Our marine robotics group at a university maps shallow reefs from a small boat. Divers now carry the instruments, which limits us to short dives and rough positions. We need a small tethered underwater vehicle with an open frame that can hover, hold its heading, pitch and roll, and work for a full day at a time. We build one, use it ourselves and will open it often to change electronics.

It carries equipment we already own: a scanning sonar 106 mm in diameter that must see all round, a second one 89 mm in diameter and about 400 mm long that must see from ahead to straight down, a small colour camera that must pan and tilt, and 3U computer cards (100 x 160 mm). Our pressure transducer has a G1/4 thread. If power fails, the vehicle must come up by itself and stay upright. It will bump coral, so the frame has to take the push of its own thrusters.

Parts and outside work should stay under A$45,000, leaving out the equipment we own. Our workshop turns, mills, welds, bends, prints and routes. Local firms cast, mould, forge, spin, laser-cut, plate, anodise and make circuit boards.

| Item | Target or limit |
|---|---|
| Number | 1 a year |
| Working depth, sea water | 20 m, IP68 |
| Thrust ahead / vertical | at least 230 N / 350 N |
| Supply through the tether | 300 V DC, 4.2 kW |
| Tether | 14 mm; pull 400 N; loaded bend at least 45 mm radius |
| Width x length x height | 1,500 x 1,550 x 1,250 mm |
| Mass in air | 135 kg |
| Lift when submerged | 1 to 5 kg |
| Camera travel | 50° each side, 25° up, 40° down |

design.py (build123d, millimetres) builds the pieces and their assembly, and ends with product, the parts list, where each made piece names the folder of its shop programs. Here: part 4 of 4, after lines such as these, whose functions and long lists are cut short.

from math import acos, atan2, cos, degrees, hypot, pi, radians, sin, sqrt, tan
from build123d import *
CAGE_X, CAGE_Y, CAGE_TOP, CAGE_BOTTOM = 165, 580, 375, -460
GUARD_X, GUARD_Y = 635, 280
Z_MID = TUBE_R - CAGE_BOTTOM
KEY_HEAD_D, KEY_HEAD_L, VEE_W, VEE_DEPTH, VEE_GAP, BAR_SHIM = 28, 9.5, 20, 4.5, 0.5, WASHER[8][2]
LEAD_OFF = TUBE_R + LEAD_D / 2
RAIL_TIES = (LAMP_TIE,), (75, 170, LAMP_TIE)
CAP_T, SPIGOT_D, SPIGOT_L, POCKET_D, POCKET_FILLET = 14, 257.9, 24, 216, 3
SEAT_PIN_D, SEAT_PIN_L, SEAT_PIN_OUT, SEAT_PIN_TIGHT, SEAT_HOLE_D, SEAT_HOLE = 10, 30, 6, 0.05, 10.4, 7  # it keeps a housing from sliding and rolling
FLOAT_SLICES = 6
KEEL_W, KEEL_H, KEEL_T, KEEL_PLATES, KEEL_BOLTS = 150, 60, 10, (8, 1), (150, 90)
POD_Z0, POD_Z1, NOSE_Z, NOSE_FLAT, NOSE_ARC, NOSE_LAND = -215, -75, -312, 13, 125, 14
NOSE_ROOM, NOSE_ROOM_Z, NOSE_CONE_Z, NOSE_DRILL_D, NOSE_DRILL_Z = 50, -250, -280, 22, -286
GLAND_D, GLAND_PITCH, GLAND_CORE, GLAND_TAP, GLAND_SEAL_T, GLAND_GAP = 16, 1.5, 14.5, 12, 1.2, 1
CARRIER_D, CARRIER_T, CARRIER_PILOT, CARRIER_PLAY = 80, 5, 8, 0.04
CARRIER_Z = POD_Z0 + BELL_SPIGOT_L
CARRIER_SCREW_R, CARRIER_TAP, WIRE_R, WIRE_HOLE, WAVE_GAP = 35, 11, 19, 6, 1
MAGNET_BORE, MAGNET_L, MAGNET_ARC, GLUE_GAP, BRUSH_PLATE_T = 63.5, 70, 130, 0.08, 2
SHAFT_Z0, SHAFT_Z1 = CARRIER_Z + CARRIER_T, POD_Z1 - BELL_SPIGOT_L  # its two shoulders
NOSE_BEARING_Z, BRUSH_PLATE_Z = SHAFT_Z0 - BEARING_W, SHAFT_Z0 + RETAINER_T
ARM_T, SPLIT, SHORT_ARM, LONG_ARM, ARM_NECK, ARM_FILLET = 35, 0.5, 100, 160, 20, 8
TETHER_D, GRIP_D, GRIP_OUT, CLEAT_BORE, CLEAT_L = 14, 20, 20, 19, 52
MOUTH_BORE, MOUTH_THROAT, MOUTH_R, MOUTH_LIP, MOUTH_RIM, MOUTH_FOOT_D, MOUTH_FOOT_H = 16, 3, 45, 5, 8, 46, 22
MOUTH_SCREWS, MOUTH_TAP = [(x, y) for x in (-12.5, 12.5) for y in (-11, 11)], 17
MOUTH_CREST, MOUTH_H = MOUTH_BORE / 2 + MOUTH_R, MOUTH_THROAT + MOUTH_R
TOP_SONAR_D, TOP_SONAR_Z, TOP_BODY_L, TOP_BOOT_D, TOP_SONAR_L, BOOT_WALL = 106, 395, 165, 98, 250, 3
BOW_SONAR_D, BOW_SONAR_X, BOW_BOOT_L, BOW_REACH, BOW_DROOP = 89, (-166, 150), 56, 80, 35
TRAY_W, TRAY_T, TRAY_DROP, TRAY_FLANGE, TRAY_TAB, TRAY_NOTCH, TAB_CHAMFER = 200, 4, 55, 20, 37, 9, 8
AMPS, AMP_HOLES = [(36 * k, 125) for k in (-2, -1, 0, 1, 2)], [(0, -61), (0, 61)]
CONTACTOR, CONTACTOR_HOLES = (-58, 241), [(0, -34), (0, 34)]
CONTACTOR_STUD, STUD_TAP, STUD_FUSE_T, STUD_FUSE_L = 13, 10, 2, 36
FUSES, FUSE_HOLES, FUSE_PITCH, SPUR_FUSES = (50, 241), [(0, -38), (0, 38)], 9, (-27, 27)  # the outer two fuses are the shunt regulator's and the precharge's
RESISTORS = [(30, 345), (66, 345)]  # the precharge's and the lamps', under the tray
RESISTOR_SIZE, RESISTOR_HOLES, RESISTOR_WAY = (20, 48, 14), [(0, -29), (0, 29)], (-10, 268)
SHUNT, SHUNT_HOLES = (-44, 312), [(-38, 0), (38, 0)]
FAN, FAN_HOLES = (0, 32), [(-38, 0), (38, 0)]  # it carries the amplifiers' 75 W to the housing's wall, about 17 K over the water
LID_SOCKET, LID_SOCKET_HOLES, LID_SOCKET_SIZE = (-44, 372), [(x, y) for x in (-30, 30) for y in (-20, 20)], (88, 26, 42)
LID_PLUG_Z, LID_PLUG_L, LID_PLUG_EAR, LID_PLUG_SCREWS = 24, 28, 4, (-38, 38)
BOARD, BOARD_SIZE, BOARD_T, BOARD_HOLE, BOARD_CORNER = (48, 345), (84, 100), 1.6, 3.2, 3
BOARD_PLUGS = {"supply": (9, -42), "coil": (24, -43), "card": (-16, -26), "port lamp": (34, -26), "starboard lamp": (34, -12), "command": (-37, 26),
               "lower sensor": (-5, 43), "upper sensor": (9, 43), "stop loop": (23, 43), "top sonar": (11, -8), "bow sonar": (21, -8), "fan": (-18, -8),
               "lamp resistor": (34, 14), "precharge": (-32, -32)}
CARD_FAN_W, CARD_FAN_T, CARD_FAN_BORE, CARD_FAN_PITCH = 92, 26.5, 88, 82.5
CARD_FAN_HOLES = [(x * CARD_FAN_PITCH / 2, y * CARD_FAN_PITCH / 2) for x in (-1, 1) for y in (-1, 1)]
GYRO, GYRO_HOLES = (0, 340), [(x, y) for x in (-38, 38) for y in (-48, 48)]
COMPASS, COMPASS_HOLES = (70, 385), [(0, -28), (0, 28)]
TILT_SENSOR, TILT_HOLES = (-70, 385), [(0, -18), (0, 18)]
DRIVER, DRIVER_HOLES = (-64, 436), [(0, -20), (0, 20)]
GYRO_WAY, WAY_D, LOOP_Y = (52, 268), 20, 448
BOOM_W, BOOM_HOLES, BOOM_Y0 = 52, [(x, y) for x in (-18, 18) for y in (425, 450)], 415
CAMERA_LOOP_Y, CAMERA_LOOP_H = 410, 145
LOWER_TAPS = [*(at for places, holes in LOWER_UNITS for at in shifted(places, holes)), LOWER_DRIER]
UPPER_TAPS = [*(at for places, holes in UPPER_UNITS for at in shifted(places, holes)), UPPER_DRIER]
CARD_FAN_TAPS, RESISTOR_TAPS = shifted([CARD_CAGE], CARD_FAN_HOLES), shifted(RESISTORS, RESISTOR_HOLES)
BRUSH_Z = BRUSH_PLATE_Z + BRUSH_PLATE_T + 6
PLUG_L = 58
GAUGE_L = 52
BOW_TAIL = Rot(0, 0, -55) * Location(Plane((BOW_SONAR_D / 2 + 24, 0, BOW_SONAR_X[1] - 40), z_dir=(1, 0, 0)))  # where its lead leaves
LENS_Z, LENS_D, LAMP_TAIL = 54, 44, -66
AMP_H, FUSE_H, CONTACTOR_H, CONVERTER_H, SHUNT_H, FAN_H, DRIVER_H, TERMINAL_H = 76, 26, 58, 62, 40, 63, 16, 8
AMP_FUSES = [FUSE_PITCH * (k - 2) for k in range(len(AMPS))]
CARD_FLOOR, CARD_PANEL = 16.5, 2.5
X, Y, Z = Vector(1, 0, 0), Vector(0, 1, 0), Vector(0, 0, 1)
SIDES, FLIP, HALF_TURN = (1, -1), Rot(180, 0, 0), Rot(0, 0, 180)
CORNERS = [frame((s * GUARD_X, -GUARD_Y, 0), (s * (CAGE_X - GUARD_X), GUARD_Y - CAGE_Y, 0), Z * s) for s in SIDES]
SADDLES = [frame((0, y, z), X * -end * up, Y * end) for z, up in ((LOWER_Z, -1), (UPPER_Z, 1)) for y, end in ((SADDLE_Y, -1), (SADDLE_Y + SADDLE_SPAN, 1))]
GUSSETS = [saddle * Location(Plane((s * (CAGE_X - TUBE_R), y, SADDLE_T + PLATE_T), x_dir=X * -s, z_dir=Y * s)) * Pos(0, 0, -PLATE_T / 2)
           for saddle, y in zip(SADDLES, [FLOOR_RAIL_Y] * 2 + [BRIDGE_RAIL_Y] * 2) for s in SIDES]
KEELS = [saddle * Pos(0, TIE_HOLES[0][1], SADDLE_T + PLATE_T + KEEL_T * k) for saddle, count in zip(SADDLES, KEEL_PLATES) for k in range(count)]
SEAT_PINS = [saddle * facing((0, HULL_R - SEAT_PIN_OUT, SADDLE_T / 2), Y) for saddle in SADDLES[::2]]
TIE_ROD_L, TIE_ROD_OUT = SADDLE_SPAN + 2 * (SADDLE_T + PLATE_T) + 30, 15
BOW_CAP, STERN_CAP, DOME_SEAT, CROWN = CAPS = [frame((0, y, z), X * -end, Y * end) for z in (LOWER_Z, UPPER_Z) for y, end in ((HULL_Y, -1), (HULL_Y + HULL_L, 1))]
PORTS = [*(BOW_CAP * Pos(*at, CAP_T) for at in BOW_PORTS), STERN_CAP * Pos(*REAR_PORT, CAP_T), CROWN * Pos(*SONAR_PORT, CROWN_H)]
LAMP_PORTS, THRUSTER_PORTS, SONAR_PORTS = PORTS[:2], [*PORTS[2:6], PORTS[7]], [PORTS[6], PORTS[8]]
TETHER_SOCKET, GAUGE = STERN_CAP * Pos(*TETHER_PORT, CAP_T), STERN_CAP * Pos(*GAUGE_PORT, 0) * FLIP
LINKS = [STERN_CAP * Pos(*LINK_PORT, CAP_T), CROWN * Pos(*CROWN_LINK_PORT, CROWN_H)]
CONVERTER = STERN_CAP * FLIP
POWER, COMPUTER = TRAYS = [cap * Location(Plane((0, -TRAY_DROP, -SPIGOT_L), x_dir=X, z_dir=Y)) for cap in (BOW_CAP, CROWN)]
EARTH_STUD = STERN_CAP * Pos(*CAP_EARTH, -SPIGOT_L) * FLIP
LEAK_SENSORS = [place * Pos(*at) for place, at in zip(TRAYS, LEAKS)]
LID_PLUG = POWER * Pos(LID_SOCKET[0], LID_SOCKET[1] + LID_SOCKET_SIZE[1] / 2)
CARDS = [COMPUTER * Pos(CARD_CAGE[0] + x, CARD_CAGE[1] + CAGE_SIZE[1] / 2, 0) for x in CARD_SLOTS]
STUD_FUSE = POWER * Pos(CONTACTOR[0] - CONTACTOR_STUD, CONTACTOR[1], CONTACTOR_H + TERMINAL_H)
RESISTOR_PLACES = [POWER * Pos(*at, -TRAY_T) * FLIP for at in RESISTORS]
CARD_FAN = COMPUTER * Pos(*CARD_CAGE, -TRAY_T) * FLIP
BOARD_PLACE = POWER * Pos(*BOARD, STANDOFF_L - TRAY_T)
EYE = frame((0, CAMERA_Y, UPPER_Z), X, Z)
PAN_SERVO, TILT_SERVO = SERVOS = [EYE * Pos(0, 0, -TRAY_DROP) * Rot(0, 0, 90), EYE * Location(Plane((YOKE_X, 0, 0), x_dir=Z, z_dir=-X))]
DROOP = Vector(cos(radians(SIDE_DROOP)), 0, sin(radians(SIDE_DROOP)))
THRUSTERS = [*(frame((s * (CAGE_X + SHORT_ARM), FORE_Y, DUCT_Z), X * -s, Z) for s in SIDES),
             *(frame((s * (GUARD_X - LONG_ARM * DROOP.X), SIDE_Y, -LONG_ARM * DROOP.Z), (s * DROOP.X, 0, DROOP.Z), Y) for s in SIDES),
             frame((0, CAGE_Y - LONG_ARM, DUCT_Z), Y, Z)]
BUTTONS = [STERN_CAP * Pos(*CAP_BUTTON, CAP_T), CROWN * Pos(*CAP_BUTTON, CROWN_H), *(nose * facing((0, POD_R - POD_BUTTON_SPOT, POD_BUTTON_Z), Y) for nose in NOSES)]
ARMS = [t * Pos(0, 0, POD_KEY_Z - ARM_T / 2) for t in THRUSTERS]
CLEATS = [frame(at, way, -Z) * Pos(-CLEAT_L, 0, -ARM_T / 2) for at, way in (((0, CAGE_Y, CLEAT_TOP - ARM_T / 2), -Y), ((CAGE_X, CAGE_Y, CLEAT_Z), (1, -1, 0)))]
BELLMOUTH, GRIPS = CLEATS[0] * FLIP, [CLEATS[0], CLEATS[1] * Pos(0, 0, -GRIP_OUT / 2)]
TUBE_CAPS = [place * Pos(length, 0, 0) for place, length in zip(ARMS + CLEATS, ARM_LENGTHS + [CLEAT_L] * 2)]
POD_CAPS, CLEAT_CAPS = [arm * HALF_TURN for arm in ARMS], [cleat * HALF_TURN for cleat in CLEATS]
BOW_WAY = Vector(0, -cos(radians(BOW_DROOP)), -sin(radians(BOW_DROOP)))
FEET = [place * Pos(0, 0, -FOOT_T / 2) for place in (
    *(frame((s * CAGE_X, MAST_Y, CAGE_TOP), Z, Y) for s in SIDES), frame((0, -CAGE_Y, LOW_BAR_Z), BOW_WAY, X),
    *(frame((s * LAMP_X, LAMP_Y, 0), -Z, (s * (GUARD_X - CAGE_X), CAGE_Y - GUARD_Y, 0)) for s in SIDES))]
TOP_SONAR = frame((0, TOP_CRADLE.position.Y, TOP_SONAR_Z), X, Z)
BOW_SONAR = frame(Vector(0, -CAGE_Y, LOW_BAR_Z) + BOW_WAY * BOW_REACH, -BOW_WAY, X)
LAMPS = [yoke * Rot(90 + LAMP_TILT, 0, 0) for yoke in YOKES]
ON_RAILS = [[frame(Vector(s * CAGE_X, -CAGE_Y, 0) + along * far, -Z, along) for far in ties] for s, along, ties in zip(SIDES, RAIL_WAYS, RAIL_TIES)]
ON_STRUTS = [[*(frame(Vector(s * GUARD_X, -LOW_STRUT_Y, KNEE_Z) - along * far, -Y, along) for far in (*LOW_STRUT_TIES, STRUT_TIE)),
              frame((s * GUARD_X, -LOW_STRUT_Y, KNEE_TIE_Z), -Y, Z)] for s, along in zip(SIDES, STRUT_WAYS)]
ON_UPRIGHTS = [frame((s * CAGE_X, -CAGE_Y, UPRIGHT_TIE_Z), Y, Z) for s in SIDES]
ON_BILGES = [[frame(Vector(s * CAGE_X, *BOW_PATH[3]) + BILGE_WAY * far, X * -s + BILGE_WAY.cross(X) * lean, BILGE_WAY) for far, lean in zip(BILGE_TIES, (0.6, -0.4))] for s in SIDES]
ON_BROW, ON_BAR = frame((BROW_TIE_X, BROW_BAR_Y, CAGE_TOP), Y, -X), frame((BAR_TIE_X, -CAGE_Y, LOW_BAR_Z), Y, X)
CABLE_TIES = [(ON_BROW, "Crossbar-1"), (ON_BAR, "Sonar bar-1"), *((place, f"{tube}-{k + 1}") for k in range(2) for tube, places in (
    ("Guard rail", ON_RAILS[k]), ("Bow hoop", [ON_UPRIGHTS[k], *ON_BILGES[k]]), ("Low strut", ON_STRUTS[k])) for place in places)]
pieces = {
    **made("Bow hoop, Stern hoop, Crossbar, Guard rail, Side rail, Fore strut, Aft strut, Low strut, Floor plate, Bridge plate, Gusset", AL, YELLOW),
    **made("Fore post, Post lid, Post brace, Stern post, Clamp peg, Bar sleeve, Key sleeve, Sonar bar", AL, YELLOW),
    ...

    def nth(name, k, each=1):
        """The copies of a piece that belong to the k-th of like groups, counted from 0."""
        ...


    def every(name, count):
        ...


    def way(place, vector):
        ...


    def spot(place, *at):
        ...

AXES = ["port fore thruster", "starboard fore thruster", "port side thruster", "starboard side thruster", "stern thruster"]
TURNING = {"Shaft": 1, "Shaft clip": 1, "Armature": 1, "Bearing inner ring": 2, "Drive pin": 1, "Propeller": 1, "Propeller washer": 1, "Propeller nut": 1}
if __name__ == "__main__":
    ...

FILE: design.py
    bodies = {
        "frame": ["Bow hoop-1"],
        **{f"{axis} rotor": [copy for name, each in TURNING.items() for copy in nth(name, k, each)] for k, axis in enumerate(AXES)},
        "top head": ["Top transducer-1"],
        "bow head": ["Bow transducer-1"],
        "yoke": ["Servo horn-1", "Pan yoke-1", "Servo-2", *nth("Horn screw", 0, 2), *nth("Servo screw", 1, 4)],
        "camera": ["Servo horn-2", "Tilt cradle-1", "Camera-1", *nth("Horn screw", 1, 2), *every("Camera screw", 2)],
    }

    def hinge(name, on, moves, place, axis, **more):
        return {"name": name, "type": "hinge", "on": on, "moves": moves, "at": list(place.position), "axis": way(place, axis), **more}

    joints = [
        *(hinge(axis, "frame", f"{axis} rotor", place * Pos(0, 0, SHAFT_Z1), Z) for axis, place in zip(AXES, THRUSTERS)),
        hinge("top sonar", "frame", "top head", TOP_SONAR * Pos(0, 0, TOP_BODY_L), Z),
        hinge("bow sonar", "frame", "bow head", BOW_SONAR * Pos(0, 0, BOW_SONAR_X[1]), Z),
        hinge("camera pan", "frame", "yoke", EYE, Z, range=[-60, 60]),
        hinge("camera tilt", "yoke", "camera", EYE, X, range=[-30, 45]),
    ]
    # A thruster turns its propeller directly: 250 W at 1500 rpm is 1.6 N m, which a pitch of 90 takes up for about 130 N of thrust.
    # The ducts have no grilles, and the water cools the motors and the lamps: both are run only when the vehicle is under,
    # and the thrusters stay disarmed on deck and for the launch.
    drives = [
        *({"joint": axis, "by": [nth("Magnet", k, 2)[0], f"Armature-{k + 1}"], "rated": 1.6, "peak": 3.2, "speed": 9000} for k, axis in enumerate(AXES)),
        {"joint": "top sonar", "by": ["Top sonar-1", "Top transducer-1"], "rated": 0.15, "peak": 0.2, "speed": 90},
        {"joint": "bow sonar", "by": ["Bow sonar-1", "Bow transducer-1"], "rated": 0.1, "peak": 0.15, "speed": 90},
        {"joint": "camera pan", "by": ["Servo-1", "Servo horn-1"], "rated": 0.15, "peak": 0.35, "speed": 300},
        {"joint": "camera tilt", "by": ["Servo-2", "Servo horn-2"], "rated": 0.15, "peak": 0.35, "speed": 300},
    ]

    # The frame is TIG welded in a jig, and painted afterwards. The vehicle is craned by slings round the top rails, beside the gussets.
    # Screws that have no lock nut are set with threadlocker, and those of the caps with anti-seize paste; neither is listed as a join
    ARM_COPIES = [*every("Short arm", 2), *every("Long arm", 3)]
    ARM_TUBES = [*every("Fore post", 2), *every("Side rail", 2), "Stern post-1", "Stern post-1", "Stern hoop-1"]
    FOOT_COPIES, KEEPER_COPIES = [*every("Rail foot", 3), *every("Lamp foot", 2)], [*every("Rail keeper", 3), *every("Lamp keeper", 2)]
    FOOT_TUBES = ["Bow hoop-1", "Bow hoop-2", "Sonar bar-1", "Guard rail-1", "Guard rail-2"]
    SLEEVE_COPIES = ["Bar sleeve-1", "Key sleeve-1"]
    welds = [["Stern post-1", "Crossbar-2"], ["Stern post-1", "Crossbar-3"], *zip(every("Clamp peg", len(ARM_TUBES)), ARM_TUBES)]
    for n in (1, 2):
        bow, stern, side, fore_post = f"Bow hoop-{n}", f"Stern hoop-{n}", f"Side rail-{n}", f"Fore post-{n}"
        on_bow = [f"Guard rail-{n}", f"Fore strut-{n}", f"Aft strut-{n}", f"Low strut-{n}"]
        on_stern = [f"Guard rail-{n + 2}", f"Low strut-{n + 2}"]
        welds += [[bow, copy] for copy in (stern, "Crossbar-1", "Floor plate-1", "Bridge plate-1", fore_post, f"Post brace-{n}", SLEEVE_COPIES[n - 1], *on_bow)]
        welds += [[stern, copy] for copy in ("Crossbar-2", "Crossbar-3", "Floor plate-2", "Bridge plate-2", *on_stern)]
        welds += [[side, copy] for copy in on_bow + on_stern]
        welds += [[fore_post, f"Post lid-{n}"], [fore_post, f"Post brace-{n}"], [f"Mast-{n}", "Sonar panel-1"]]
    for k, plate in enumerate([*every("Floor plate", 2), *every("Bridge plate", 2)]):
        hoops = every("Stern hoop", 2) if k % 2 else every("Bow hoop", 2)
        welds += [[copy, other] for copy, place in zip(nth("Gusset", k, 2), GUSSETS[2 * k:]) for other in (plate, hoops[place.position.X < 0])]
    clamps = [
        *zip(every("Tube cap", 7), ARM_TUBES), *zip(every("Pod cap", 5), every("Motor tube", 5)), *zip(FOOT_COPIES, FOOT_TUBES),
        *((f"Top band-{n}", copy) for n in (1, 2) for copy in ("Top sonar-1", "Top cradle-1")),
        *((f"Bow band-{n}", copy) for n in (1, 2) for copy in ("Bow sonar-1", "Bow cradle-1")),
        *zip(every("Cleat cap", 2), every("Tether sleeve", 2)),
        *((copy, f"{name} tray-1") for name in ("Power", "Computer") for copy in every(f"{name} runner", 2)),
    ]
    presses = [
        *zip(every("Cap dowel", 4), ("Bow cap-1", "Stern cap-1", "Dome seat-1", "Crown cap-1")), ("Seat pin-1", "Saddle-1"), ("Seat pin-2", "Saddle-3"),
        ("Bar pin-1", "Sonar bar-1"),
        *((copy, "Power tray-1") for copy in every("Standoff", 4)),  # they are clinched
        *((copy, f"Shaft-{k + 1}") for k in range(5) for copy in (f"Armature-{k + 1}", f"Drive pin-{k + 1}", *nth("Bearing inner ring", k, 2))),
        *((copy, f"Tail bell-{k + 1}") for k in range(5) for copy in nth("Lip seal", k, 2)),  # the room between the two is packed with grease
    ]
    glues = [
        *((copy, f"Motor tube-{k + 1}") for k in range(5) for copy in nth("Magnet", k, 2) + nth("Magnet spacer", k, 2)),
        *((copy, f"Bearing carrier-{k + 1}") for k in range(5) for copy in nth("Lead bush", k, 2)),
        *zip(every("Strap liner", 4), every("Strap", 4)),
        *zip(every("Float slice", FLOAT_SLICES), every("Float slice", FLOAT_SLICES)[1:]),
    ]
    snaps = [("Grommet-1", "Computer tray-1"), ("Grommet-2", "Power tray-1"), *zip(every("Shaft clip", 5), every("Shaft", 5))]
    ties = zip(every("Cable tie", len(CABLE_TIES)), (tube for _, tube in CABLE_TIES))
    joins = [[a, b, how] for how, pairs in (("weld", welds), ("clamp", clamps), ("press", presses), ("glue", glues), ("snap", snaps), ("tie", ties)) for a, b in pairs]

    # ---- Order of assembly
    def put(copies, along=None, travel=60, place=Location(), **more):
        step = {"put": copies if isinstance(copies, list) else [copies], **more}
        return {**step, "from": way(place, along), "travel": travel} if along else step

    def lead(copies, *moves, place=Location(), **more):
        return put(copies, path=[way(place, move) for move in moves], **more)

    def group(name, *steps):
        return {"group": name, "steps": list(steps)}

    def guard_steps(n, s):
        out = Vector(s * (GUARD_X - CAGE_X), 0, -CAGE_TOP).normalized()
        return [
            put(f"Fore strut-{n}", out, 100),
            put(f"Side rail-{n}", out, 100),
            *(lead(f"Low strut-{n + 2 * i}", Y * end * 80, Vector(s * 300, 0, 190)) for i, end in enumerate((-1, 1))),
            lead(f"Aft strut-{n}", Y * 70, out * 14, out.cross(Y) * s * 300),
            *(lead(f"Guard rail-{n + 2 * i}", Z * 30, Vector(s * 250, end * -60, 0) / 5, Y * end * 400) for i, end in enumerate((-1, 1))),
        ]

    def thruster_steps(k):
        """A motor is built from the nose: the brushes are held back and let down on the commutator in the open, before the tube goes over them."""
        t, n = THRUSTERS[k], k + 1
        nose_bearing, tail_bearing = zip(nth("Bearing outer ring", k, 2), nth("Bearing inner ring", k, 2))
        nose_ring, tail_ring = nth("Pod O-ring", k, 2)
        return [
            group(f"rotor {n}", put(f"Shaft-{n}"), put(f"Armature-{n}", -Z, 130, t), put(list(tail_bearing), Z, 120, t), put(f"Brush plate-{n}", -Z, 50, t),
                  put(f"Bearing retainer-{n}", -Z, 30, t), put(list(nose_bearing), -Z, 30, t), put(f"Shaft clip-{n}", -X, 30, t),
                  put(f"Bearing carrier-{n}", -Z, 30, t), put(nth("Lead bush", k, 2), -Z, 30, t)),
            group(f"field {n}", put(f"Motor tube-{n}"), put(nth("Magnet spacer", k, 2), Z, 120, t), put(nth("Magnet", k, 2), Z, 120, t)),
            group(f"tail {n}", put(f"Tail bell-{n}"), put(tail_ring, -Z, 30, t), put(f"Wave washer-{n}", -Z, 30, t)),
            group(f"thruster {n}", put(f"Nose bell-{n}"), put(nose_ring, Z, 30, t), put(f"Gland seal-{n}", -Z, 30, t), put(f"Pod gland-{n}", -Z, 30, t),
                  put(f"@rotor {n}", Z, 30, t), put(nth("Carrier screw", k, 2), Z, 130, t), put(f"@field {n}", Z, 240, t), put(f"@tail {n}", Z, 120, t),
                  *(put(seal, Z, 90, t) for seal in nth("Lip seal", k, 2)),
                  put(nth("Sealing washer", k, 2), -Z, 110, t), put(nth("Through-bolt", k, 2), -Z, 270, t), put(f"Drive pin-{n}", Y, 60, t),
                  put(f"Duct-{n}", Z, 90, t), put(nth("Duct screw", k, 4), Z, 140, t), put(f"Propeller-{n}", Z, 120, t),
                  put(f"Propeller washer-{n}", Z, 80, t), put(f"Propeller nut-{n}", Z, 80, t)),
        ]

    def cap_steps(k, name, ports=(), end=None):
        """Ports are sockets' copies. The two caps at the stern end also carry a vacuum plug, a link socket and an anode."""
        cap, rings, fittings = CAPS[k], [copy.replace("socket", "O-ring").replace("Bulkhead", "Port") for copy in ports], list(ports)
        steps = [put(name), put(f"Cap dowel-{k + 1}", -Z, 50, cap), *(put(ring, -Z, 40, cap) for ring in nth("Hull O-ring", k, 2))]
        if end:
            steps += [put(f"Link O-ring-{end}", Z, 30, cap), put(f"Link socket-{end}", Z, 40, cap)]
            rings, fittings = [*rings, f"Port O-ring-{len(THRUSTER_PORTS) + end}"], [*fittings, f"Vacuum plug-{end}"]
        return steps + ([put(rings, Z, 30, cap), put(fittings, Z, 40, cap)] if rings else []) + (button_steps(end - 1) if end else [])

    def button_steps(k):
        return [put(f"{name}-{k + 1}", Z, 30, BUTTONS[k]) for name in ("Button anode", "Button screw")]

    def tray_steps(k, name):
        t, (near_a, near_b, far_a, far_b) = TRAYS[k], nth("Tray screw", k, 4)
        return [put(f"{name} tray-1", Y, 40, t), lead([near_a, near_b], Y * 25, -Z * 60, place=t), put(f"Tray skid-{k + 1}", Y, 30, t),
                lead([far_a, far_b], -Y * 25, -Z * 60, place=t), put(every(f"{name} runner", 2), -Z, 60, t), put(f"Leak sensor-{k + 1}", Z, 200, t)]

    def strap_steps(k, *moves):
        place = SADDLES[k]
        steps = [group(f"strap {k + 1}", put(f"Strap-{k + 1}"), put(f"Strap liner-{k + 1}", Z, 50, place)), lead(f"@strap {k + 1}", *moves, X * 900)]
        for name, rise in (("Strap pad", -10), ("Strap bolt", -67), ("Nut pad", 18), ("Strap nut", 15)):
            steps += [lead(copy, Y * rise, X * s * 600, place=place) for copy, s in zip(nth(name, k, 2), (-1, 1))]
        return steps

    def arm_steps(k, copy):
        place = (ARMS + CLEATS)[k]
        return [put(copy, -X, 30, place), put(f"Tube cap-{k + 1}", X, 30, place), put(nth("Clamp screw", k, 2), X, 50, place)]

    def pod_cap_steps(k):
        cap, screws = POD_CAPS[k], nth("Clamp screw", len(TUBE_CAPS) + k, 2)
        if k in (2, 3):
            return [put(f"Pod cap-{k + 1}", X, 60, cap), *(lead(screw, X * 45, Y * s * 120, place=cap) for screw, s in zip(screws, SIDES))]
        return [put(f"Pod cap-{k + 1}", X, 60, cap), put(screws, X, 45, cap)]

    def foot_steps(k):
        return [put(KEEPER_COPIES[k], -X, 30, FEET[k]), put(FOOT_COPIES[k], X, 30, FEET[k]), put(nth("Foot screw", k, 2), X, 50, FEET[k])]

    LIFTS = [*([X * s * 16, Z * 100, X * s * 24, Z * 800] for s in SIDES), *([Vector(-s * DROOP.X, 0, -DROOP.Z) * 55, Y * 85, -Z * 600] for s in SIDES),
             [-Y * 16, Z * 230, Y * 46, Z * 600]]
    order = [
        put("Bow hoop-2"), put("Stern hoop-2", Y),
        put([*every("Crossbar", 3), *every("Floor plate", 2), *every("Bridge plate", 2)], X), put("Stern post-1", X, 200),
        put("Bow hoop-1", X), put("Stern hoop-1", X),
        *guard_steps(1, 1), *guard_steps(2, -1),
        *(step for n, s in zip((1, 2), SIDES) for step in (
            *(lead(f"{name}-{n}", Z * 20, X * s * 100, Z * 900) for name in ("Fore post", "Post lid")), lead(f"Post brace-{n}", Z * 110, X * s * 900),
            put(SLEEVE_COPIES[n - 1], X, 40))),
        *(put(f"Clamp peg-{k + 1}", X, 20, cap) for k, cap in enumerate(TUBE_CAPS)),
        *(put(f"Gusset-{k + 1}", X + Y, 30, place) for k, place in enumerate(GUSSETS)),
        *(step for k, corner in enumerate(CORNERS) for step in (
            put(f"Bumper base-{k + 1}", -Z, 50, corner), put(f"Bumper cover-{k + 1}", Z, 50, corner), put(nth("Bumper screw", k, 2), Z, 50, corner))),

        put("Anode-1", -Y, 30), put("Anode-2", Y, 30), put("Anode bolt-1", -Y, 50), put("Anode bolt-2", Y, 50),
        put("Anode nut-1", Y, 30), put("Anode nut-2", -Y, 30),
        *(group(f"saddle {n}", put(f"Saddle-{n}"), put(f"Seat pin-{k + 1}", -Z, 40, SEAT_PINS[k])) for k, n in enumerate((1, 3))),
        put("@saddle 1", Z, 250), put("Saddle-2", Z, 250),
        *(step for k, (name, end) in enumerate((("Keel bolt", 1), ("Saddle bolt", -1))) for step in (
            put(nth("Saddle washer", k, 2), Y * end, 30), put(every(name, 2), Y * end, KEEL_BOLTS[k] + 10))),
        *(put(f"Keel-{k + 1}", Z, 130, place) for k, place in enumerate(KEELS)),
        *(lead(copy, -Z * 260, Y * y, X * 900) for copy, y in (("@saddle 3", 160), ("Saddle-4", -160))),
        group("float", put("Float slice-1"), *(put(copy, Y, 20) for copy in every("Float slice", FLOAT_SLICES)[1:])), put("@float", Z, 150),
        put(every("Float rod", 2), -Y, TIE_ROD_L + 20),
        *(step for k, saddle in enumerate(SADDLES) for step in (put(nth("Tie washer", k, 2), Z, 60, saddle), put(nth("Tie nut", k, 2), Z, 60, saddle))),
        *(step for k, copy in enumerate(ARM_COPIES + every("Cleat", 2)) for step in arm_steps(k, copy)),
        *(step for k in (0, 1, 3, 4) for step in foot_steps(k)),

        lead("Hull tube-1", Z * (SEAT_PIN_OUT + 2), -Y * 900),
        *strap_steps(0, Z * 335, Y * 160), *strap_steps(1, Z * 335, -Y * 160),
        lead("Hull tube-2", -Z * (SEAT_PIN_OUT + 2), -Y * 1000),
        *strap_steps(2, -Y * 245, -Z * 40, -Y * 100), *strap_steps(3, Y * 85, -Z * 40, Y * 95),

        *(step for k in range(5) for step in (*thruster_steps(k), lead(f"@thruster {k + 1}", *LIFTS[k]), *pod_cap_steps(k), *button_steps(k + 2))),
        group("sonar bracket", put("Sonar panel-1"), put("Mast-1", X, 30), put("Mast-2", -X, 30)),
        group("top sonar", put("Top cradle-1"), put(["Top sonar-1", "Top sonar boot-1", "Top transducer-1"], -Y, 60), put(every("Top band", 2), in_place="opened")),
        group("sonar mast", put("@sonar bracket"), put("@top sonar", -Y, 60), put(every("Cradle screw", 2), Y, 30)),
        put("@sonar mast", Z, 120), put(every("Mast washer", 2), Z, 30), put(every("Mast bolt", 2), Z, 170),
        put(every("Lamp yoke", 2), -Z, 40), put(every("Yoke screw", 2), -Z, 110),
        *(put([f"Lamp-{n}", f"Lamp glass-{n}"], -Y, 150) for n in (1, 2)),
        *(lead(f"Lamp screw-{2 * k + i + 1}", X * s * 16, -Z * 60) for k in range(2) for i, s in enumerate(SIDES)),
        *(step for k, cap in enumerate(CLEAT_CAPS) for step in (
            put(f"Tether sleeve-{k + 1}", X, 30, cap), put(f"Cleat cap-{k + 1}", X, 30, cap), put(nth("Clamp screw", len(TUBE_CAPS + POD_CAPS) + k, 2), X, 50, cap))),
        put("Bellmouth-1", Z, 60), put(every("Bellmouth screw", len(MOUTH_SCREWS)), -Z, 60),  # it and the sleeves go on the tether before its plug is moulded

        # Both chassis are wired on the bench, and nothing but plugs joins them to the rest. The stern lid goes on last: it is held aside on its slack
        # while its plug is screwed to the power chassis. That plug and the sonar bar come off before this chassis is drawn.
        group("power chassis", *cap_steps(0, "Bow cap-1", [*every("Bulkhead socket", 4), *every("Lamp socket", 2), "Sonar socket-1"]), *tray_steps(0, "Power"),
              put(every("Standoff", 4), -Z, 90), put("Grommet-2", Z, 30),
              put(["Precharge resistor-1", "Lamp resistor-1"], -Z, 90), put(every("Resistor screw", len(RESISTOR_TAPS)), -Z, 90),
              put([*every("Servo amplifier", 5), "Contactor-1", "Fuse block-1", "Shunt regulator-1", "Fan-1", "Lid socket-1", "Desiccant-1"], Z, 200),
              put(every("Power screw", len(LOWER_TAPS)), Z, 200), put("Leak board-1", Z, 200), put(every("Board screw", 4), Z, 200),
              put("Stud fuse-1", Z, 140), put("Stud screw-1", Z, 140)),
        put("@power chassis", -Y, 800), put(nth("Cap screw", 0, 8), -Y, 50), put([*every("Cable plug", 4), *every("Lamp plug", 2), "Sonar plug-1"], -Y, 30),
        group("stern lid", *cap_steps(1, "Stern cap-1", ["Bulkhead socket-5"], 1), put("Tether O-ring-1", Y, 30), put("Tether socket-1", Y, 40), put("Pressure transducer-1", -Y, 50),
              put("Earth lug-1", -Y, 30), put("Earth screw-1", -Y, 30), put("Converter-1", -Y, 50), put(every("Converter screw", 4), -Y, 90)),
        put("Lid plug-1", Y, 180), put(every("Plug screw", 2), Y, 180),
        lead("@stern lid", Y * 80, X * 200, Y * 70, X * 700), put(nth("Cap screw", 1, 8), Y, 50), put(["Cable plug-5", "Tether plug-1", "Link plug-1"], Y, 30),
        group("yoke", put("Pan yoke-1"), put(["Servo-2", "Servo horn-2"], X, 60), put(nth("Servo screw", 1, 4), X, 50)),
        group("computer chassis", *cap_steps(3, "Crown cap-1", ["Sonar socket-2"], 2), *tray_steps(1, "Computer"), put("Grommet-1", Z, 30),
              put("Card fan-1", -Z, 80), put(every("Fan screw", len(CARD_FAN_HOLES)), -Z, 90),
              put(["Card cage-1", "Compass-1", "Tilt sensor-1", "Servo driver-1", "Desiccant-2", "Camera boom-1"], Z, 220), put(every("Computer screw", len(UPPER_TAPS + BOOM_HOLES)), Z, 220),
              lead(["Supply card-1", "Processor card-1", "Input card-1", "Output card-1"], -Y * 175, Z * 200), put(every("Card screw", 8), -Y, 40),
              put("Gyro-1", -Z, 80), put(every("Gyro screw", 4), -Z, 90), put(["Servo-1", "Servo horn-1"], -Z, 50), put(nth("Servo screw", 0, 4), -Z, 50),
              put("@yoke", Z, 120), put(nth("Horn screw", 0, 2), Z, 120), put("Tilt cradle-1", -X, 60), put(nth("Horn screw", 1, 2), -X, 60),
              put("Camera-1", -Y, 80), put(every("Camera screw", 2), Z, 30)),
        put("@computer chassis", Y, 1100), put(nth("Cap screw", 2, 8), Y, 120), put(["Sonar plug-2", "Link plug-2"], Y, 30),
        group("dome end", *cap_steps(2, "Dome seat-1"), put("Dome O-ring-1", -Y, 20)),
        put("@dome end", -Y, 260), put("Dome-1", -Y, 220), put("Dome gasket-1", -Y, 220), put("Dome ring-1", -Y, 220), put(every("Dome screw", 8), -Y, 60),
        group("bow sonar", put("Sonar bar-1"), put("Bar pin-1", BOW_WAY, 40), *foot_steps(2), put("Bow cradle-1", BOW_WAY, 60), put("Bow cradle screw-1", BOW_WAY, 60),
              put(["Bow sonar-1", "Bow sonar boot-1", "Bow sonar end-1", "Bow transducer-1"], BOW_WAY, 120), put(every("Bow band", 2), in_place="opened")),
        lead("@bow sonar", X * BAR_SHIM / 2, -Y * 100), put("Bar shim-1", Z, 40), *(put(f"{name}-{n}", X * s, 50) for name in ("Bar washer", "Bar bolt") for n, s in zip((1, 2), SIDES)),
        put(every("Cable tie", len(CABLE_TIES)), in_place="tied"),
    ]

    # ---- Supply and signals
    # 300 V DC, 16 A: isolated surface supply with earth-leakage trip and emergency stop -> tether (2 x 2.5 mm2) -> tether socket -> converter, which has
    #   its own fuses; 14 A with all drives at their peak. The 300 V stays on the stern lid, and the tether's earth core ends on a stud of its own there.
    # 24 V, 166 A (75 A at rated thrust, 150 A at peak): converter -> lid plug (2 x 25 mm2) -> contactor (200 A) -> fuse block (30 A each) -> five servo
    #   amplifiers (15 A, 30 A peak) -> bulkhead sockets -> thruster leads (2 x 2.5 mm2) -> brushes. The return runs to the fuse block's return bar.
    #   Fuse block (15 A) -> shunt regulator, which takes the 12 J that each rotor gives back when it reverses: 60 A2s for all five, a fifth of what melts
    #   the fuse; the 24 A of a shorted chopper blow it. The motors have no brakes and no encoders.
    #   Precharge, across the contactor: stud fuse (3 A) -> precharge resistor (4.7 ohm) -> the board's relay K2 -> fuse block (3 A). It charges the 25 mF of
    #   regulator and amplifiers with 5.1 A at most, in a time constant of 0.12 s. The contactor closes 0.7 s after the bus has passed 19.5 V: on 1.4 V, under 100 A.
    # 24 V, 10 A, from the converter's separate module, which shares only its return with the drives -> lid plug -> leak board, 7.6 A in all:
    #   fuse 6.3 A -> lamps (2 x 2.1 A); fuse 4 A -> fan (0.1 A), contactor's coil (0.2 A) and, through the link, supply card (2.3 A);
    #   fuse 2 A -> bow sonar's socket (0.33 A) and, through the link, top sonar's socket (0.5 A).
    #   The lamps start through the lamp resistor (3.9 ohm), which the board bridges after 3 s: 5.6 A at each step, and 9.1 A on the module.
    # Arming: the drives are dead until the operator arms them. The control loop then toggles a heartbeat, 20 Hz, for as long as the surface answers, and the
    #   board's watchdog starts the precharge, closes the contactor and enables the amplifiers. 0.3 s after the last beat, at any steady level, it drops all
    #   three; computer, camera, lamps and sonars stay on. The computer reads the bus, and doesn't arm if it finds it live (a welded contactor).
    # Stop: the tether's leak loop, with the surface stop button in it, and the board's relay K1, which either optical leak sensor drops, feed coil, precharge
    #   relay and enable. The open contactor cuts all five thrusters. The loop carries 11 mA even when they are disarmed, and its loss trips the surface supply;
    #   the start button bridges that trip.
    # 12 V, 1 A: supply card -> camera (0.25 A), card fan (0.17 A), and backplane -> input card -> gyro.
    # 5 V, 8 A: supply card -> servo driver -> servos (2 x 0.6 A), and backplane -> cards -> compass, tilt sensor and pressure transducer.
    # Output card -> link -> command cable -> the five amplifiers, and the lamps' switch and the watchdog on the leak board.
    #   Two more cores of the command cable bring the board's enable to the amplifiers, and its reading of the bus to the link.
    # Gyro, tilt sensor, pressure transducer and bus reading -> input card. The processor's four serial lines -> top sonar, bow sonar, compass and servo driver.
    #   The sonars drive their own steppers.
    # The link is a moulded jumper between two water-blocked sockets, so that a leak stays in its housing. Its 25 cores: 24 V for supply card and top sonar
    #   with their return (3), commands and heartbeat (8), bus reading (1), Ethernet (4), bow sonar's serial line, pressure transducer and upper leak sensor
    #   (3 each); and the 75 ohm coax.
    # Every lead from the stern lid to its plug is 400 long or more, and lies in a loop inside the housing.
    def cable(d, finish, *points):
        """Points are places, or (place, way) where the cable must run that way, or (place, way, body) off the frame."""
        points = [(p, None, "frame") if isinstance(p, Vector) else (*p, "frame")[:3] for p in points]
        chords = [(b[0] - a[0]).normalized() for a, b in zip(points, points[1:])]
        ways = [Vector(p[1]) if p[1] else before + after for p, before, after in zip(points, chords[:1] + chords, chords + chords[-1:])]
        return {"d": d, "finish": finish, "through": [[p[2], [round(v, 1) for v in p[0]], [round(v, 3) for v in w.normalized()]] for p, w in zip(points, ways)]}

    def at(*points, side=1):
        return [Vector(side * x, y, z + Z_MID) for x, y, z in points]

    def on(place, *points):
        return [spot(place, *point) for point in points]

    def run(place, point, along, body="frame"):
        return spot(place, *point), way(place, along), body

    def from_plug(port):
        return run(port, (0, 0, PLUG_L), Z)

    def to_tail(port, x=0, y=0):
        return run(port, (x, y, 1 - CAP_T), Z)

    def into_pod(k):
        return [run(THRUSTERS[k], (0, 0, NOSE_Z - GLAND_GAP - 25), Z), run(THRUSTERS[k], (0, 0, NOSE_CONE_Z + 10), Z)]

    def through_cleat(k):
        return [run(GRIPS[k], (0, 0, z), Z) for z in (0, ARM_T + GRIP_OUT)]

    def over_bellmouth():
        r = MOUTH_R + TETHER_D / 2
        return [run(BELLMOUTH, (0, r * cos(a) - MOUTH_CREST, MOUTH_THROAT + r * sin(a)), (0, sin(a), -cos(a))) for a in map(radians, (90, 60, 30))]

    def from_tail(port, x=0, y=0):
        return run(port, (x, y, 1 - CAP_T), -Z)

    def beside(place):
        return run(place, (LEAD_OFF, 0, 0), Z)

    def from_converter(y):
        return run(CONVERTER, (45, y, CONVERTER_H + 5), X)

    def slack(r, *angles, y=LOOP_Y):
        """A service loop round the lower housing's axis."""
        turn = 1 if angles[0] < angles[-1] else -1
        return [run(POWER, (r * cos(a), y, TRAY_DROP + r * sin(a)), (-turn * sin(a), 0, turn * cos(a))) for a in map(radians, angles)]

    def into_plug(r, start, x, z, y=LOOP_Y):
        """From an angle, round a service loop and into the back of the lid's plug."""
        high, turn = LID_PLUG_Z + z, y - LID_SOCKET[1] - LID_SOCKET_SIZE[1] / 2 - LID_PLUG_L
        return [*slack(r, *range(start, 0, -45), 0, y=y), run(POWER, (r + high - TRAY_DROP, y, high), -X),
                run(LID_PLUG, (x + turn, LID_PLUG_L + turn, high), -X), run(LID_PLUG, (x, LID_PLUG_L, high), -Y)]

    def at_socket(x, along=-Z):
        return terminal(LID_SOCKET, x, 0, LID_SOCKET_SIZE[2], along)

    def past_cage(k, s, z):
        """The k-th of eight leads from the upper link socket, along one side of the card cage."""
        return [from_tail(LINKS[1], 8 * cos(k * pi / 4), 8 * sin(k * pi / 4)), *(run(COMPUTER, (s * 78, y, z), Y) for y in (10, 215))]

    def to_camera(x):
        """Over the crest of the service loop, and into the camera's back."""
        return [run(COMPUTER, (x, CAMERA_LOOP_Y, CAMERA_LOOP_H), Y), run(EYE, (-x, 22, 0), -Y, "camera")]

    def to_card(k, z, x=0):
        return run(CARDS[k], (x, CARD_PANEL + 6, z), -Y)

    def from_card(k, z, x=0):
        return run(CARDS[k], (x, CARD_PANEL + 6, z), Y)

    def terminal(unit_at, x, y, high, along=-Z):
        return run(POWER, (unit_at[0] + x, unit_at[1] + y, high + TERMINAL_H), along)

    def from_board(plug, along=Z):
        return run(BOARD_PLACE, (*BOARD_PLUGS[plug], BOARD_T + 9), along)

    def to_resistor(k, s):
        """Down through the power tray's grommet, to one of a resistor's two leads."""
        x, y = RESISTOR_WAY[0] + 2.5 * s, RESISTOR_WAY[1] + 2.5 - 5 * k
        return [*(run(POWER, (x, y, z), -Z) for z in (6, -8)), *on(POWER, ((x + RESISTORS[k][0]) / 2 + 3 * s, y + 10 - 4 * s, -28 - 6 * k)),
                run(RESISTOR_PLACES[k], (6 * s, RESISTOR_SIZE[1] / 2, 9), -Y)]

    def from_board_pin(plug, x):
        return run(BOARD_PLACE * Pos(*BOARD_PLUGS[plug]), (x, 0, BOARD_T + 9), Z)

    SHEATH, RED, GREY, EARTH = "black rubber", "red plastic", "grey plastic", "green-yellow plastic"
    SERVO_CORES = [(SHEATH, -2.2), (RED, 0), ("orange plastic", 2.2)]  # return, 5 V and pulses
    cables = [
        cable(TETHER_D, "#3a55c8 plastic", *at((-975, 617, 455), (-815, 617, 310), (-685, 617, 215), (-535, 617, 142), (-380, 619, 94), (-250, 624, 82)),
              *over_bellmouth(), *through_cleat(0), (at((50, 626, -85))[0], X), (at((78, 623, -85))[0], X), (at((128, 617, -135))[0], -Z), *through_cleat(1),
              (at((123, 566, -274))[0], -Y), *at((102, 430, -240), (84, 320, -209)),
              run(TETHER_SOCKET, (0, 0, PLUG_L), -Z)),
        cable(TETHER_D, SHEATH, from_plug(LINKS[0]), (at((-80, 296, -154))[0], Z), *at((-80, 300, -20), (-76, 350, 65), (-56, 410, 118), (-22, 408, 174)), run(LINKS[1], (0, 0, PLUG_L), -Z)),
        *(cable(7, "#8d9896 plastic", from_plug(PORTS[k]), *to_upright, beside(ON_UPRIGHTS[k]), beside(ON_RAILS[k][0] * Pos(0, 0, 60 - RAIL_TIES[k][0])),
                *map(beside, ON_RAILS[k]), *at((384, -412, -26), (396, -356, -38), (414, -326, -64), side=s), run(LAMPS[k], (0, 0, LAMP_TAIL), Z))
          for k, s, to_upright in ((0, 1, [*at((22, -500, -143), (32, -543, -176)), beside(ON_BAR), *at((122, -563, -187), (158, -563, -146))]),
                                   (1, -1, at((30, -496, -148), (72, -534, -200), (126, -548, -214), (160, -560, -160), side=-1)))),
        *(cable(8, SHEATH, from_plug(PORTS[2 + k]), *at((82, -497, -230), (122, -535, -282), side=s), beside(ON_BILGES[k][0]),
                *at((132, -503, -368), (100, -520, -418), (122, -538, -458), (205, -495, -463), (258, -400, -460), side=s), *into_pod(k)) for k, s in enumerate(SIDES)),
        *(cable(8, SHEATH, from_plug(PORTS[4 + k]), *at((64, -498, -185), (102, -522, -240), (134, -510, -300), side=s), beside(ON_BILGES[k][1]),
                *at((122, -470, -378), (82, -504, -400), (42, -516, -432), (50, -474, -460), (108, -385, -460), (136, -305, -450), (172, -264, -439), side=s),
                *map(beside, ON_STRUTS[k][:-1]), *at((614, -251.5, -174), side=s), beside(ON_STRUTS[k][-1]),
                *at((630, -264, -76), (606, -302, -54), (560, -334, -52), (506, -326, -56), side=s), *into_pod(2 + k)) for k, s in enumerate(SIDES)),
        cable(8, SHEATH, from_plug(PORTS[7]), *at((-78, 286, -280), (-58, 315, -375), (-28, 365, -448)), *into_pod(4)),
        cable(8, SHEATH, from_plug(PORTS[6]), *at((4, -496, -228), (12, -502, -320), (60, -490, -365), (104, -505, -310)), run(BOW_SONAR * BOW_TAIL, (0, 0, 0), -Z)),
        cable(8, SHEATH, run(TOP_SONAR, (0, -7, -21), -Y), beside(ON_BROW), *at((-115, -378, 358), (-160, -315, 330), (-198, -240, 316), (-199, -170, 314), (-199, 150, 314),
                                                                               (-160, 255, 280), (-100, 345, 244), (-52, 368, 230)), run(PORTS[8], (0, 0, PLUG_L), -Z)),
        *(cable(3.5, finish, run(t, (0, s * 2, NOSE_CONE_Z + 10), Z), run(t, (0, s * WIRE_R, CARRIER_Z - CARRIER_PILOT - 4), Z), run(t, (0, s * WIRE_R, BRUSH_PLATE_Z + BRUSH_PLATE_T), Z),
                run(t, (s * 12.5, s * 19.5, BRUSH_Z + 2), X * s)) for t in THRUSTERS for s, finish in zip(SIDES, (RED, SHEATH))),

        # on the stern lid
        cable(7, "orange plastic", from_tail(TETHER_SOCKET), run(POWER, (80, 498, 69), -Y), run(CONVERTER, (-45, -14, CONVERTER_H + 5), X)),
        cable(3.5, EARTH, from_tail(TETHER_SOCKET, -4, 6), *on(STERN_CAP, (-83, 30, -40), (-84, 62, -52)), run(EARTH_STUD, (0, 0, 5), -Z)),
        *(cable(4, finish, from_tail(TETHER_SOCKET, 5, 5 * s), *slack(r, 35, 90, 145, y=496), to_tail(LINKS[0], -6, 5 * s)) for finish, s, r in (("blue plastic", 1, 100), (SHEATH, -1, 95))),
        cable(4, GREY, run(GAUGE, (0, 0, GAUGE_L), Z), *on(POWER, (68, 466, 4)), *slack(92, -65, -100, -135, y=486), *on(POWER, (-92, 494, 40)), to_tail(LINKS[0], 6, -6)),
        # from the lid to its plug
        cable(10, RED, from_converter(54), *into_plug(100, 180, -24, -9)),
        cable(10, SHEATH, from_converter(42), *into_plug(89, 175, -10, 1)),
        cable(5, RED, from_converter(26), *into_plug(80, 170, 0, 11)),
        cable(7, GREY, from_tail(LINKS[0], 3, 3), *on(POWER, (-80, 492, 80)), *into_plug(100, 125, 12, -9, LOOP_Y - 11)),
        cable(6, SHEATH, from_tail(PORTS[7]), *on(POWER, (-78, 490, 34)), *into_plug(73, 160, 14, 10, LOOP_Y - 8)),
        cable(3, GREY, from_tail(TETHER_SOCKET, -5, -5), *on(POWER, (92, 490, 62)), *slack(109, -20, -70, -135, y=LOOP_Y - 18), *into_plug(109, 180, 25, 0, LOOP_Y - 18)),
        # on the power chassis
        cable(10, RED, at_socket(-36, Z), *on(POWER, (-77, 310, 112)), run(STUD_FUSE, (0, 0, STUD_FUSE_T + 5), -Z)),
        cable(10, RED, terminal(CONTACTOR, CONTACTOR_STUD, 0, CONTACTOR_H, Z), *on(POWER, (-11, 229, 100)), run(POWER, (22, 217, 64), -Z), terminal(FUSES, -28, -24, FUSE_H)),
        cable(10, SHEATH, at_socket(-24, Z), *on(POWER, (-35, 330, 104), (40, 262, 104), (72, 224, 76)), terminal(FUSES, 28, -24, FUSE_H)),
        cable(4, RED, terminal(FUSES, SPUR_FUSES[0], 24, FUSE_H, Z), *on(POWER, (6, 268, 68), (-34, 292, 74)), terminal(SHUNT, -6, 0, SHUNT_H)),
        cable(2.5, RED, run(STUD_FUSE, (7, 7 - STUD_FUSE_L, 7), X), *on(POWER, (-28, 220, 64), (-15, 256, 32)), *to_resistor(0, -1)),
        cable(2.5, RED, from_board_pin("precharge", -4), *on(POWER, (6, 304, 36), (-5, 280, 30)), *to_resistor(0, 1)),
        cable(2.5, RED, from_board_pin("precharge", 4), *on(POWER, (32, 303, 56), (66, 276, 60)), terminal(FUSES, SPUR_FUSES[1], 24, FUSE_H)),
        *(cable(2.5, SHEATH, from_board_pin("lamp resistor", 2 * s), *on(POWER, (70 + 2 * s, 342, 44 + 2 * s), (36, 290 + 2 * s, 40 + 2 * s), (2 * s - 2, 272, 38 - 2 * s)), *to_resistor(1, s))
          for s in SIDES),
        cable(4, SHEATH, terminal(FUSES, 24, -21, FUSE_H, Z), *on(POWER, (50, 244, 72), (-12, 292, 80)), terminal(SHUNT, 6, 0, SHUNT_H)),
        *(cable(6, RED, terminal(FUSES, AMP_FUSES[k], -24, FUSE_H, Z), *on(POWER, ((amp[0] + FUSES[0] + AMP_FUSES[k]) / 2, 194, 108 + 2 * abs(k - 3))), terminal(amp, 0, 38, AMP_H)) for k, amp in enumerate(AMPS)),
        *(cable(6, SHEATH, terminal(AMPS[k], 0, -38, AMP_H, Z), *on(POWER, (AMPS[k][0], 60, 112)), to_tail(PORTS[port])) for k, port in ((4, 2), (0, 3), (3, 4), (1, 5))),
        cable(6, SHEATH, terminal(AMPS[2], 0, -38, AMP_H, Z), *on(POWER, (-14, 125, 128), (-45, 260, 135), (-56, 350, 104)), at_socket(-13)),
        cable(5, RED, at_socket(-4, Z), *on(POWER, (8, 334, 92)), from_board("supply", -Z)),
        cable(3, GREY, at_socket(4, Z), *on(POWER, (18, 386, 88)), from_board("stop loop", -Z)),
        cable(3, GREY, at_socket(10, Z), *on(POWER, (14, 380, 80)), from_board("upper sensor", -Z)),
        cable(4.5, RED, at_socket(17, Z), *on(POWER, (6, 342, 76)), from_board("card", -Z)),
        cable(3, RED, at_socket(24, Z), *on(POWER, (22, 352, 74)), from_board("top sonar", -Z)),
        cable(4.5, GREY, terminal(AMPS[0], 0, 0, AMP_H, Z), *on(POWER, (-52, 150, 116), (-24, 260, 142), (-13, 350, 112)), at_socket(31)),
        cable(4, GREY, from_tail(PORTS[6], -2), *on(POWER, (2, 50, 118), (4, 130, 150), (0, 260, 148), (-5, 350, 116)), at_socket(38)),
        cable(3, RED, from_board("bow sonar"), *on(POWER, (58, 305, 104), (24, 200, 150), (10, 125, 150), (7, 50, 118)), to_tail(PORTS[6], 3)),
        cable(3, GREY, from_board("coil"), *on(POWER, (55, 289, 52), (-5, 282, 50)), run(POWER, (CONTACTOR[0] + 22, CONTACTOR[1] + 14, 40), (-0.85, -0.53, 0))),
        cable(3, GREY, from_board("lower sensor"), *on(POWER, (26, 362, 48), (6, 268, 42)), run(LEAK_SENSORS[0], (0, 0, 12), -Z)),
        *(cable(2, finish, run(BOARD_PLACE * Pos(*BOARD_PLUGS["fan"]), (0, s * 1.2, BOARD_T + 9), Z), *on(POWER, (16, 305, 60 + s), (6, 240, 62 + s), (18, 180, 64 + s), (18, 70, 70 + s)),
                run(POWER, (22, FAN[1] + 12.5, FAN_H - 4 + s), -Y)) for finish, s in zip((RED, SHEATH), SIDES)),
        *(cable(4, GREY, from_board(plug), *on(POWER, (78, 287 + 14 * k, 100), (50 + 8 * k, 200, 142), (27 * s, 60, 146)), to_tail(PORTS[k]))
          for k, (plug, s) in enumerate(zip(("port lamp", "starboard lamp"), SIDES))),
        cable(4, GREY, terminal(AMPS[-1], 0, 8, AMP_H, Z), *on(POWER, (66, 165, 124), (38, 285, 122), (14, 362, 62)), from_board("command", -Z)),
        *(cable(4, GREY, terminal(a, 0, 8, AMP_H, Z), *on(POWER, ((a[0] + b[0]) / 2, a[1], 102)), terminal(b, 0, -8, AMP_H)) for a, b in zip(AMPS, AMPS[1:])),
        # on the computer chassis
        cable(4.5, RED, *past_cage(4, -1, 42), *on(COMPUTER, (-54, 240, 42)), to_card(0, 42)),
        cable(4, "blue plastic", *past_cage(5, -1, 34), *on(COMPUTER, (-44, 250, 36)), to_card(1, 42)),
        cable(4, GREY, *past_cage(3, -1, 52), *on(COMPUTER, (-44, 250, 56)), to_card(1, 62)),
        cable(4, GREY, *past_cage(7, 1, 36), *on(COMPUTER, (44, 250, 38)), to_card(2, 42)),
        cable(4.5, GREY, *past_cage(0, 1, 44), *on(COMPUTER, (54, 240, 44)), to_card(3, 42)),
        cable(3, GREY, *past_cage(6, 1, 26), *on(COMPUTER, (60, 310, 28), (12, 388, 38)), run(LEAK_SENSORS[1], (0, 0, 12), -Z)),
        cable(4, SHEATH, *past_cage(1, 1, 56), *on(COMPUTER, (54, 300, 78)), *to_camera(4)),
        cable(3, RED, from_tail(LINKS[1], 0, 8), *on(COMPUTER, (12, -86, 55)), to_tail(PORTS[8], -2, -2)),
        cable(4, GREY, from_card(1, 94), *on(COMPUTER, (-8, 238, 120), (0, 200, 146), (8, 40, 146), (20, -10, 106)), to_tail(PORTS[8], 2, 2)),
        cable(3, RED, from_card(0, 90), *on(COMPUTER, (-24, 300, 88)), *to_camera(-4)),
        cable(3, GREY, from_card(2, 62), *on(COMPUTER, (34, 252, 54)), run(COMPUTER, (*GYRO_WAY, 6), -Z), run(COMPUTER, (*GYRO_WAY, -8), -Z), run(COMPUTER, (40, GYRO[1] - 42, -28), Y)),
        *(cable(2, finish, from_card(0, 62, 1.5 * s), *on(COMPUTER, (-12, 262 - 2 * s, 54 + s), (38, 270 - 2 * s, 36)), *(run(COMPUTER, (GYRO_WAY[0] - 4, GYRO_WAY[1] - 2 * s, z), -Z) for z in (6, -8)),
                *on(COMPUTER, (42, 246, 2 * s - 28)), run(CARD_FAN, (32, -CARD_FAN_W / 2, 14 - 1.5 * s), Y)) for finish, s in zip((RED, SHEATH), SIDES)),
        cable(3, GREY, from_card(2, 90), *on(COMPUTER, (-20, 290, 80), (-62, 365, 55)), run(COMPUTER, (*TILT_SENSOR, 24), -Z)),
        cable(3, GREY, from_card(1, 86), *on(COMPUTER, (20, 290, 70), (62, 365, 52)), run(COMPUTER, (*COMPASS, 24), -Z)),
        *(cable(3, finish, from_card(card, 70), *on(COMPUTER, (-36 + x, 310, 68), (DRIVER[0] + x + 4, 408, 54)), run(COMPUTER, (DRIVER[0] + x, DRIVER[1] - 9, DRIVER_H + TERMINAL_H), -Z))
          for finish, card, x in ((RED, 0, -6), (GREY, 1, 6))),
        *(cable(2, finish, run(COMPUTER, (DRIVER[0] + 6 + up, DRIVER[1] + 9, DRIVER_H + TERMINAL_H), Z), *on(COMPUTER, (-50 + up, 466, 38), (-38, 492, 6 + up), (-22, 504, up - 16)),
                run(PAN_SERVO, (30, 0, up - 22), -X)) for finish, up in SERVO_CORES),
        *(cable(2, finish, run(COMPUTER, (DRIVER[0] - 6 + up, DRIVER[1] + 9, DRIVER_H + TERMINAL_H), Z), *on(COMPUTER, (up - 50, 446, 90), (up - 20, 486, 126)), run(EYE, (25, 10 + up, 72), X, "yoke"),
                run(TILT_SERVO, (30, -up, -22), -X, "yoke")) for finish, up in SERVO_CORES),
    ]

    THRUST, TETHER_PULL, DEPTH = 130, 400, 20  # N, N, m of water; estimates

    def spin(turns):
        return dict(zip(AXES, (360 * n for n in turns)))

    product = {
        "name": "Oberon tethered reef-mapping submersible",
        "yearly": 1,
        "pieces": pieces,
        "bodies": bodies,
        "joins": joins,
        "joints": joints,
        "drives": drives,
        "balances": True,
        "tools": [{"on": "Camera-1", "at": list(spot(EYE, 0, -46, 0)), "payload_kg": 0}],  # it carries nothing but its own sensors
        "cables": cables,
        "order": order,
        "show": [
            {"light": True, "seconds": 0.3},
            {"move": {**spin((4, 4, 0, 0, 4)), "camera tilt": 40, "top sonar": 135, "bow sonar": 90}, "seconds": 1.5, "steady": True},
            {"move": {**spin((5, 5, 4, 4, 5)), "camera pan": -55, "top sonar": 270, "bow sonar": 0}, "seconds": 1.5, "steady": True},
            {"move": {**spin((6, 6, 8, 1, 6)), "camera pan": 55, "camera tilt": -20, "top sonar": 405, "bow sonar": 90}, "seconds": 1.5, "steady": True},
            {"move": {**spin((3, 3, 11, 4, 3)), "camera pan": 0, "camera tilt": 0, "top sonar": 540, "bow sonar": 0}, "seconds": 1.5, "steady": True},
        ],
        "spec": {
            "grams": 110000,
            "volts": 300, "watts": 4200, "ip": 68,
            "mates": [["Stern cap-1", "G1/4"]],
            "loads": [
                *({"on": f"Motor tube-{k + 1}", "newtons": THRUST, "way": way(t, -Z), "at": list(spot(t, 0, 0, POD_Z1))} for k, t in enumerate(THRUSTERS)),
                {"joint": AXES[0], "newton_metres": drives[0]["peak"]},
                {"on": "Cleat-1", "newtons": TETHER_PULL, "way": [-0.8, 0, 0.6]},
                {"on": "Bellmouth-1", "newtons": TETHER_PULL, "way": [0, 1, 0], "at": list(spot(BELLMOUTH, 0, 0, MOUTH_H))},
                {"in": "Hull tube-1", "bar": DEPTH / 10}, {"in": "Dome-1", "bar": DEPTH / 10},  # the sea presses from outside
            ],
        },
    }
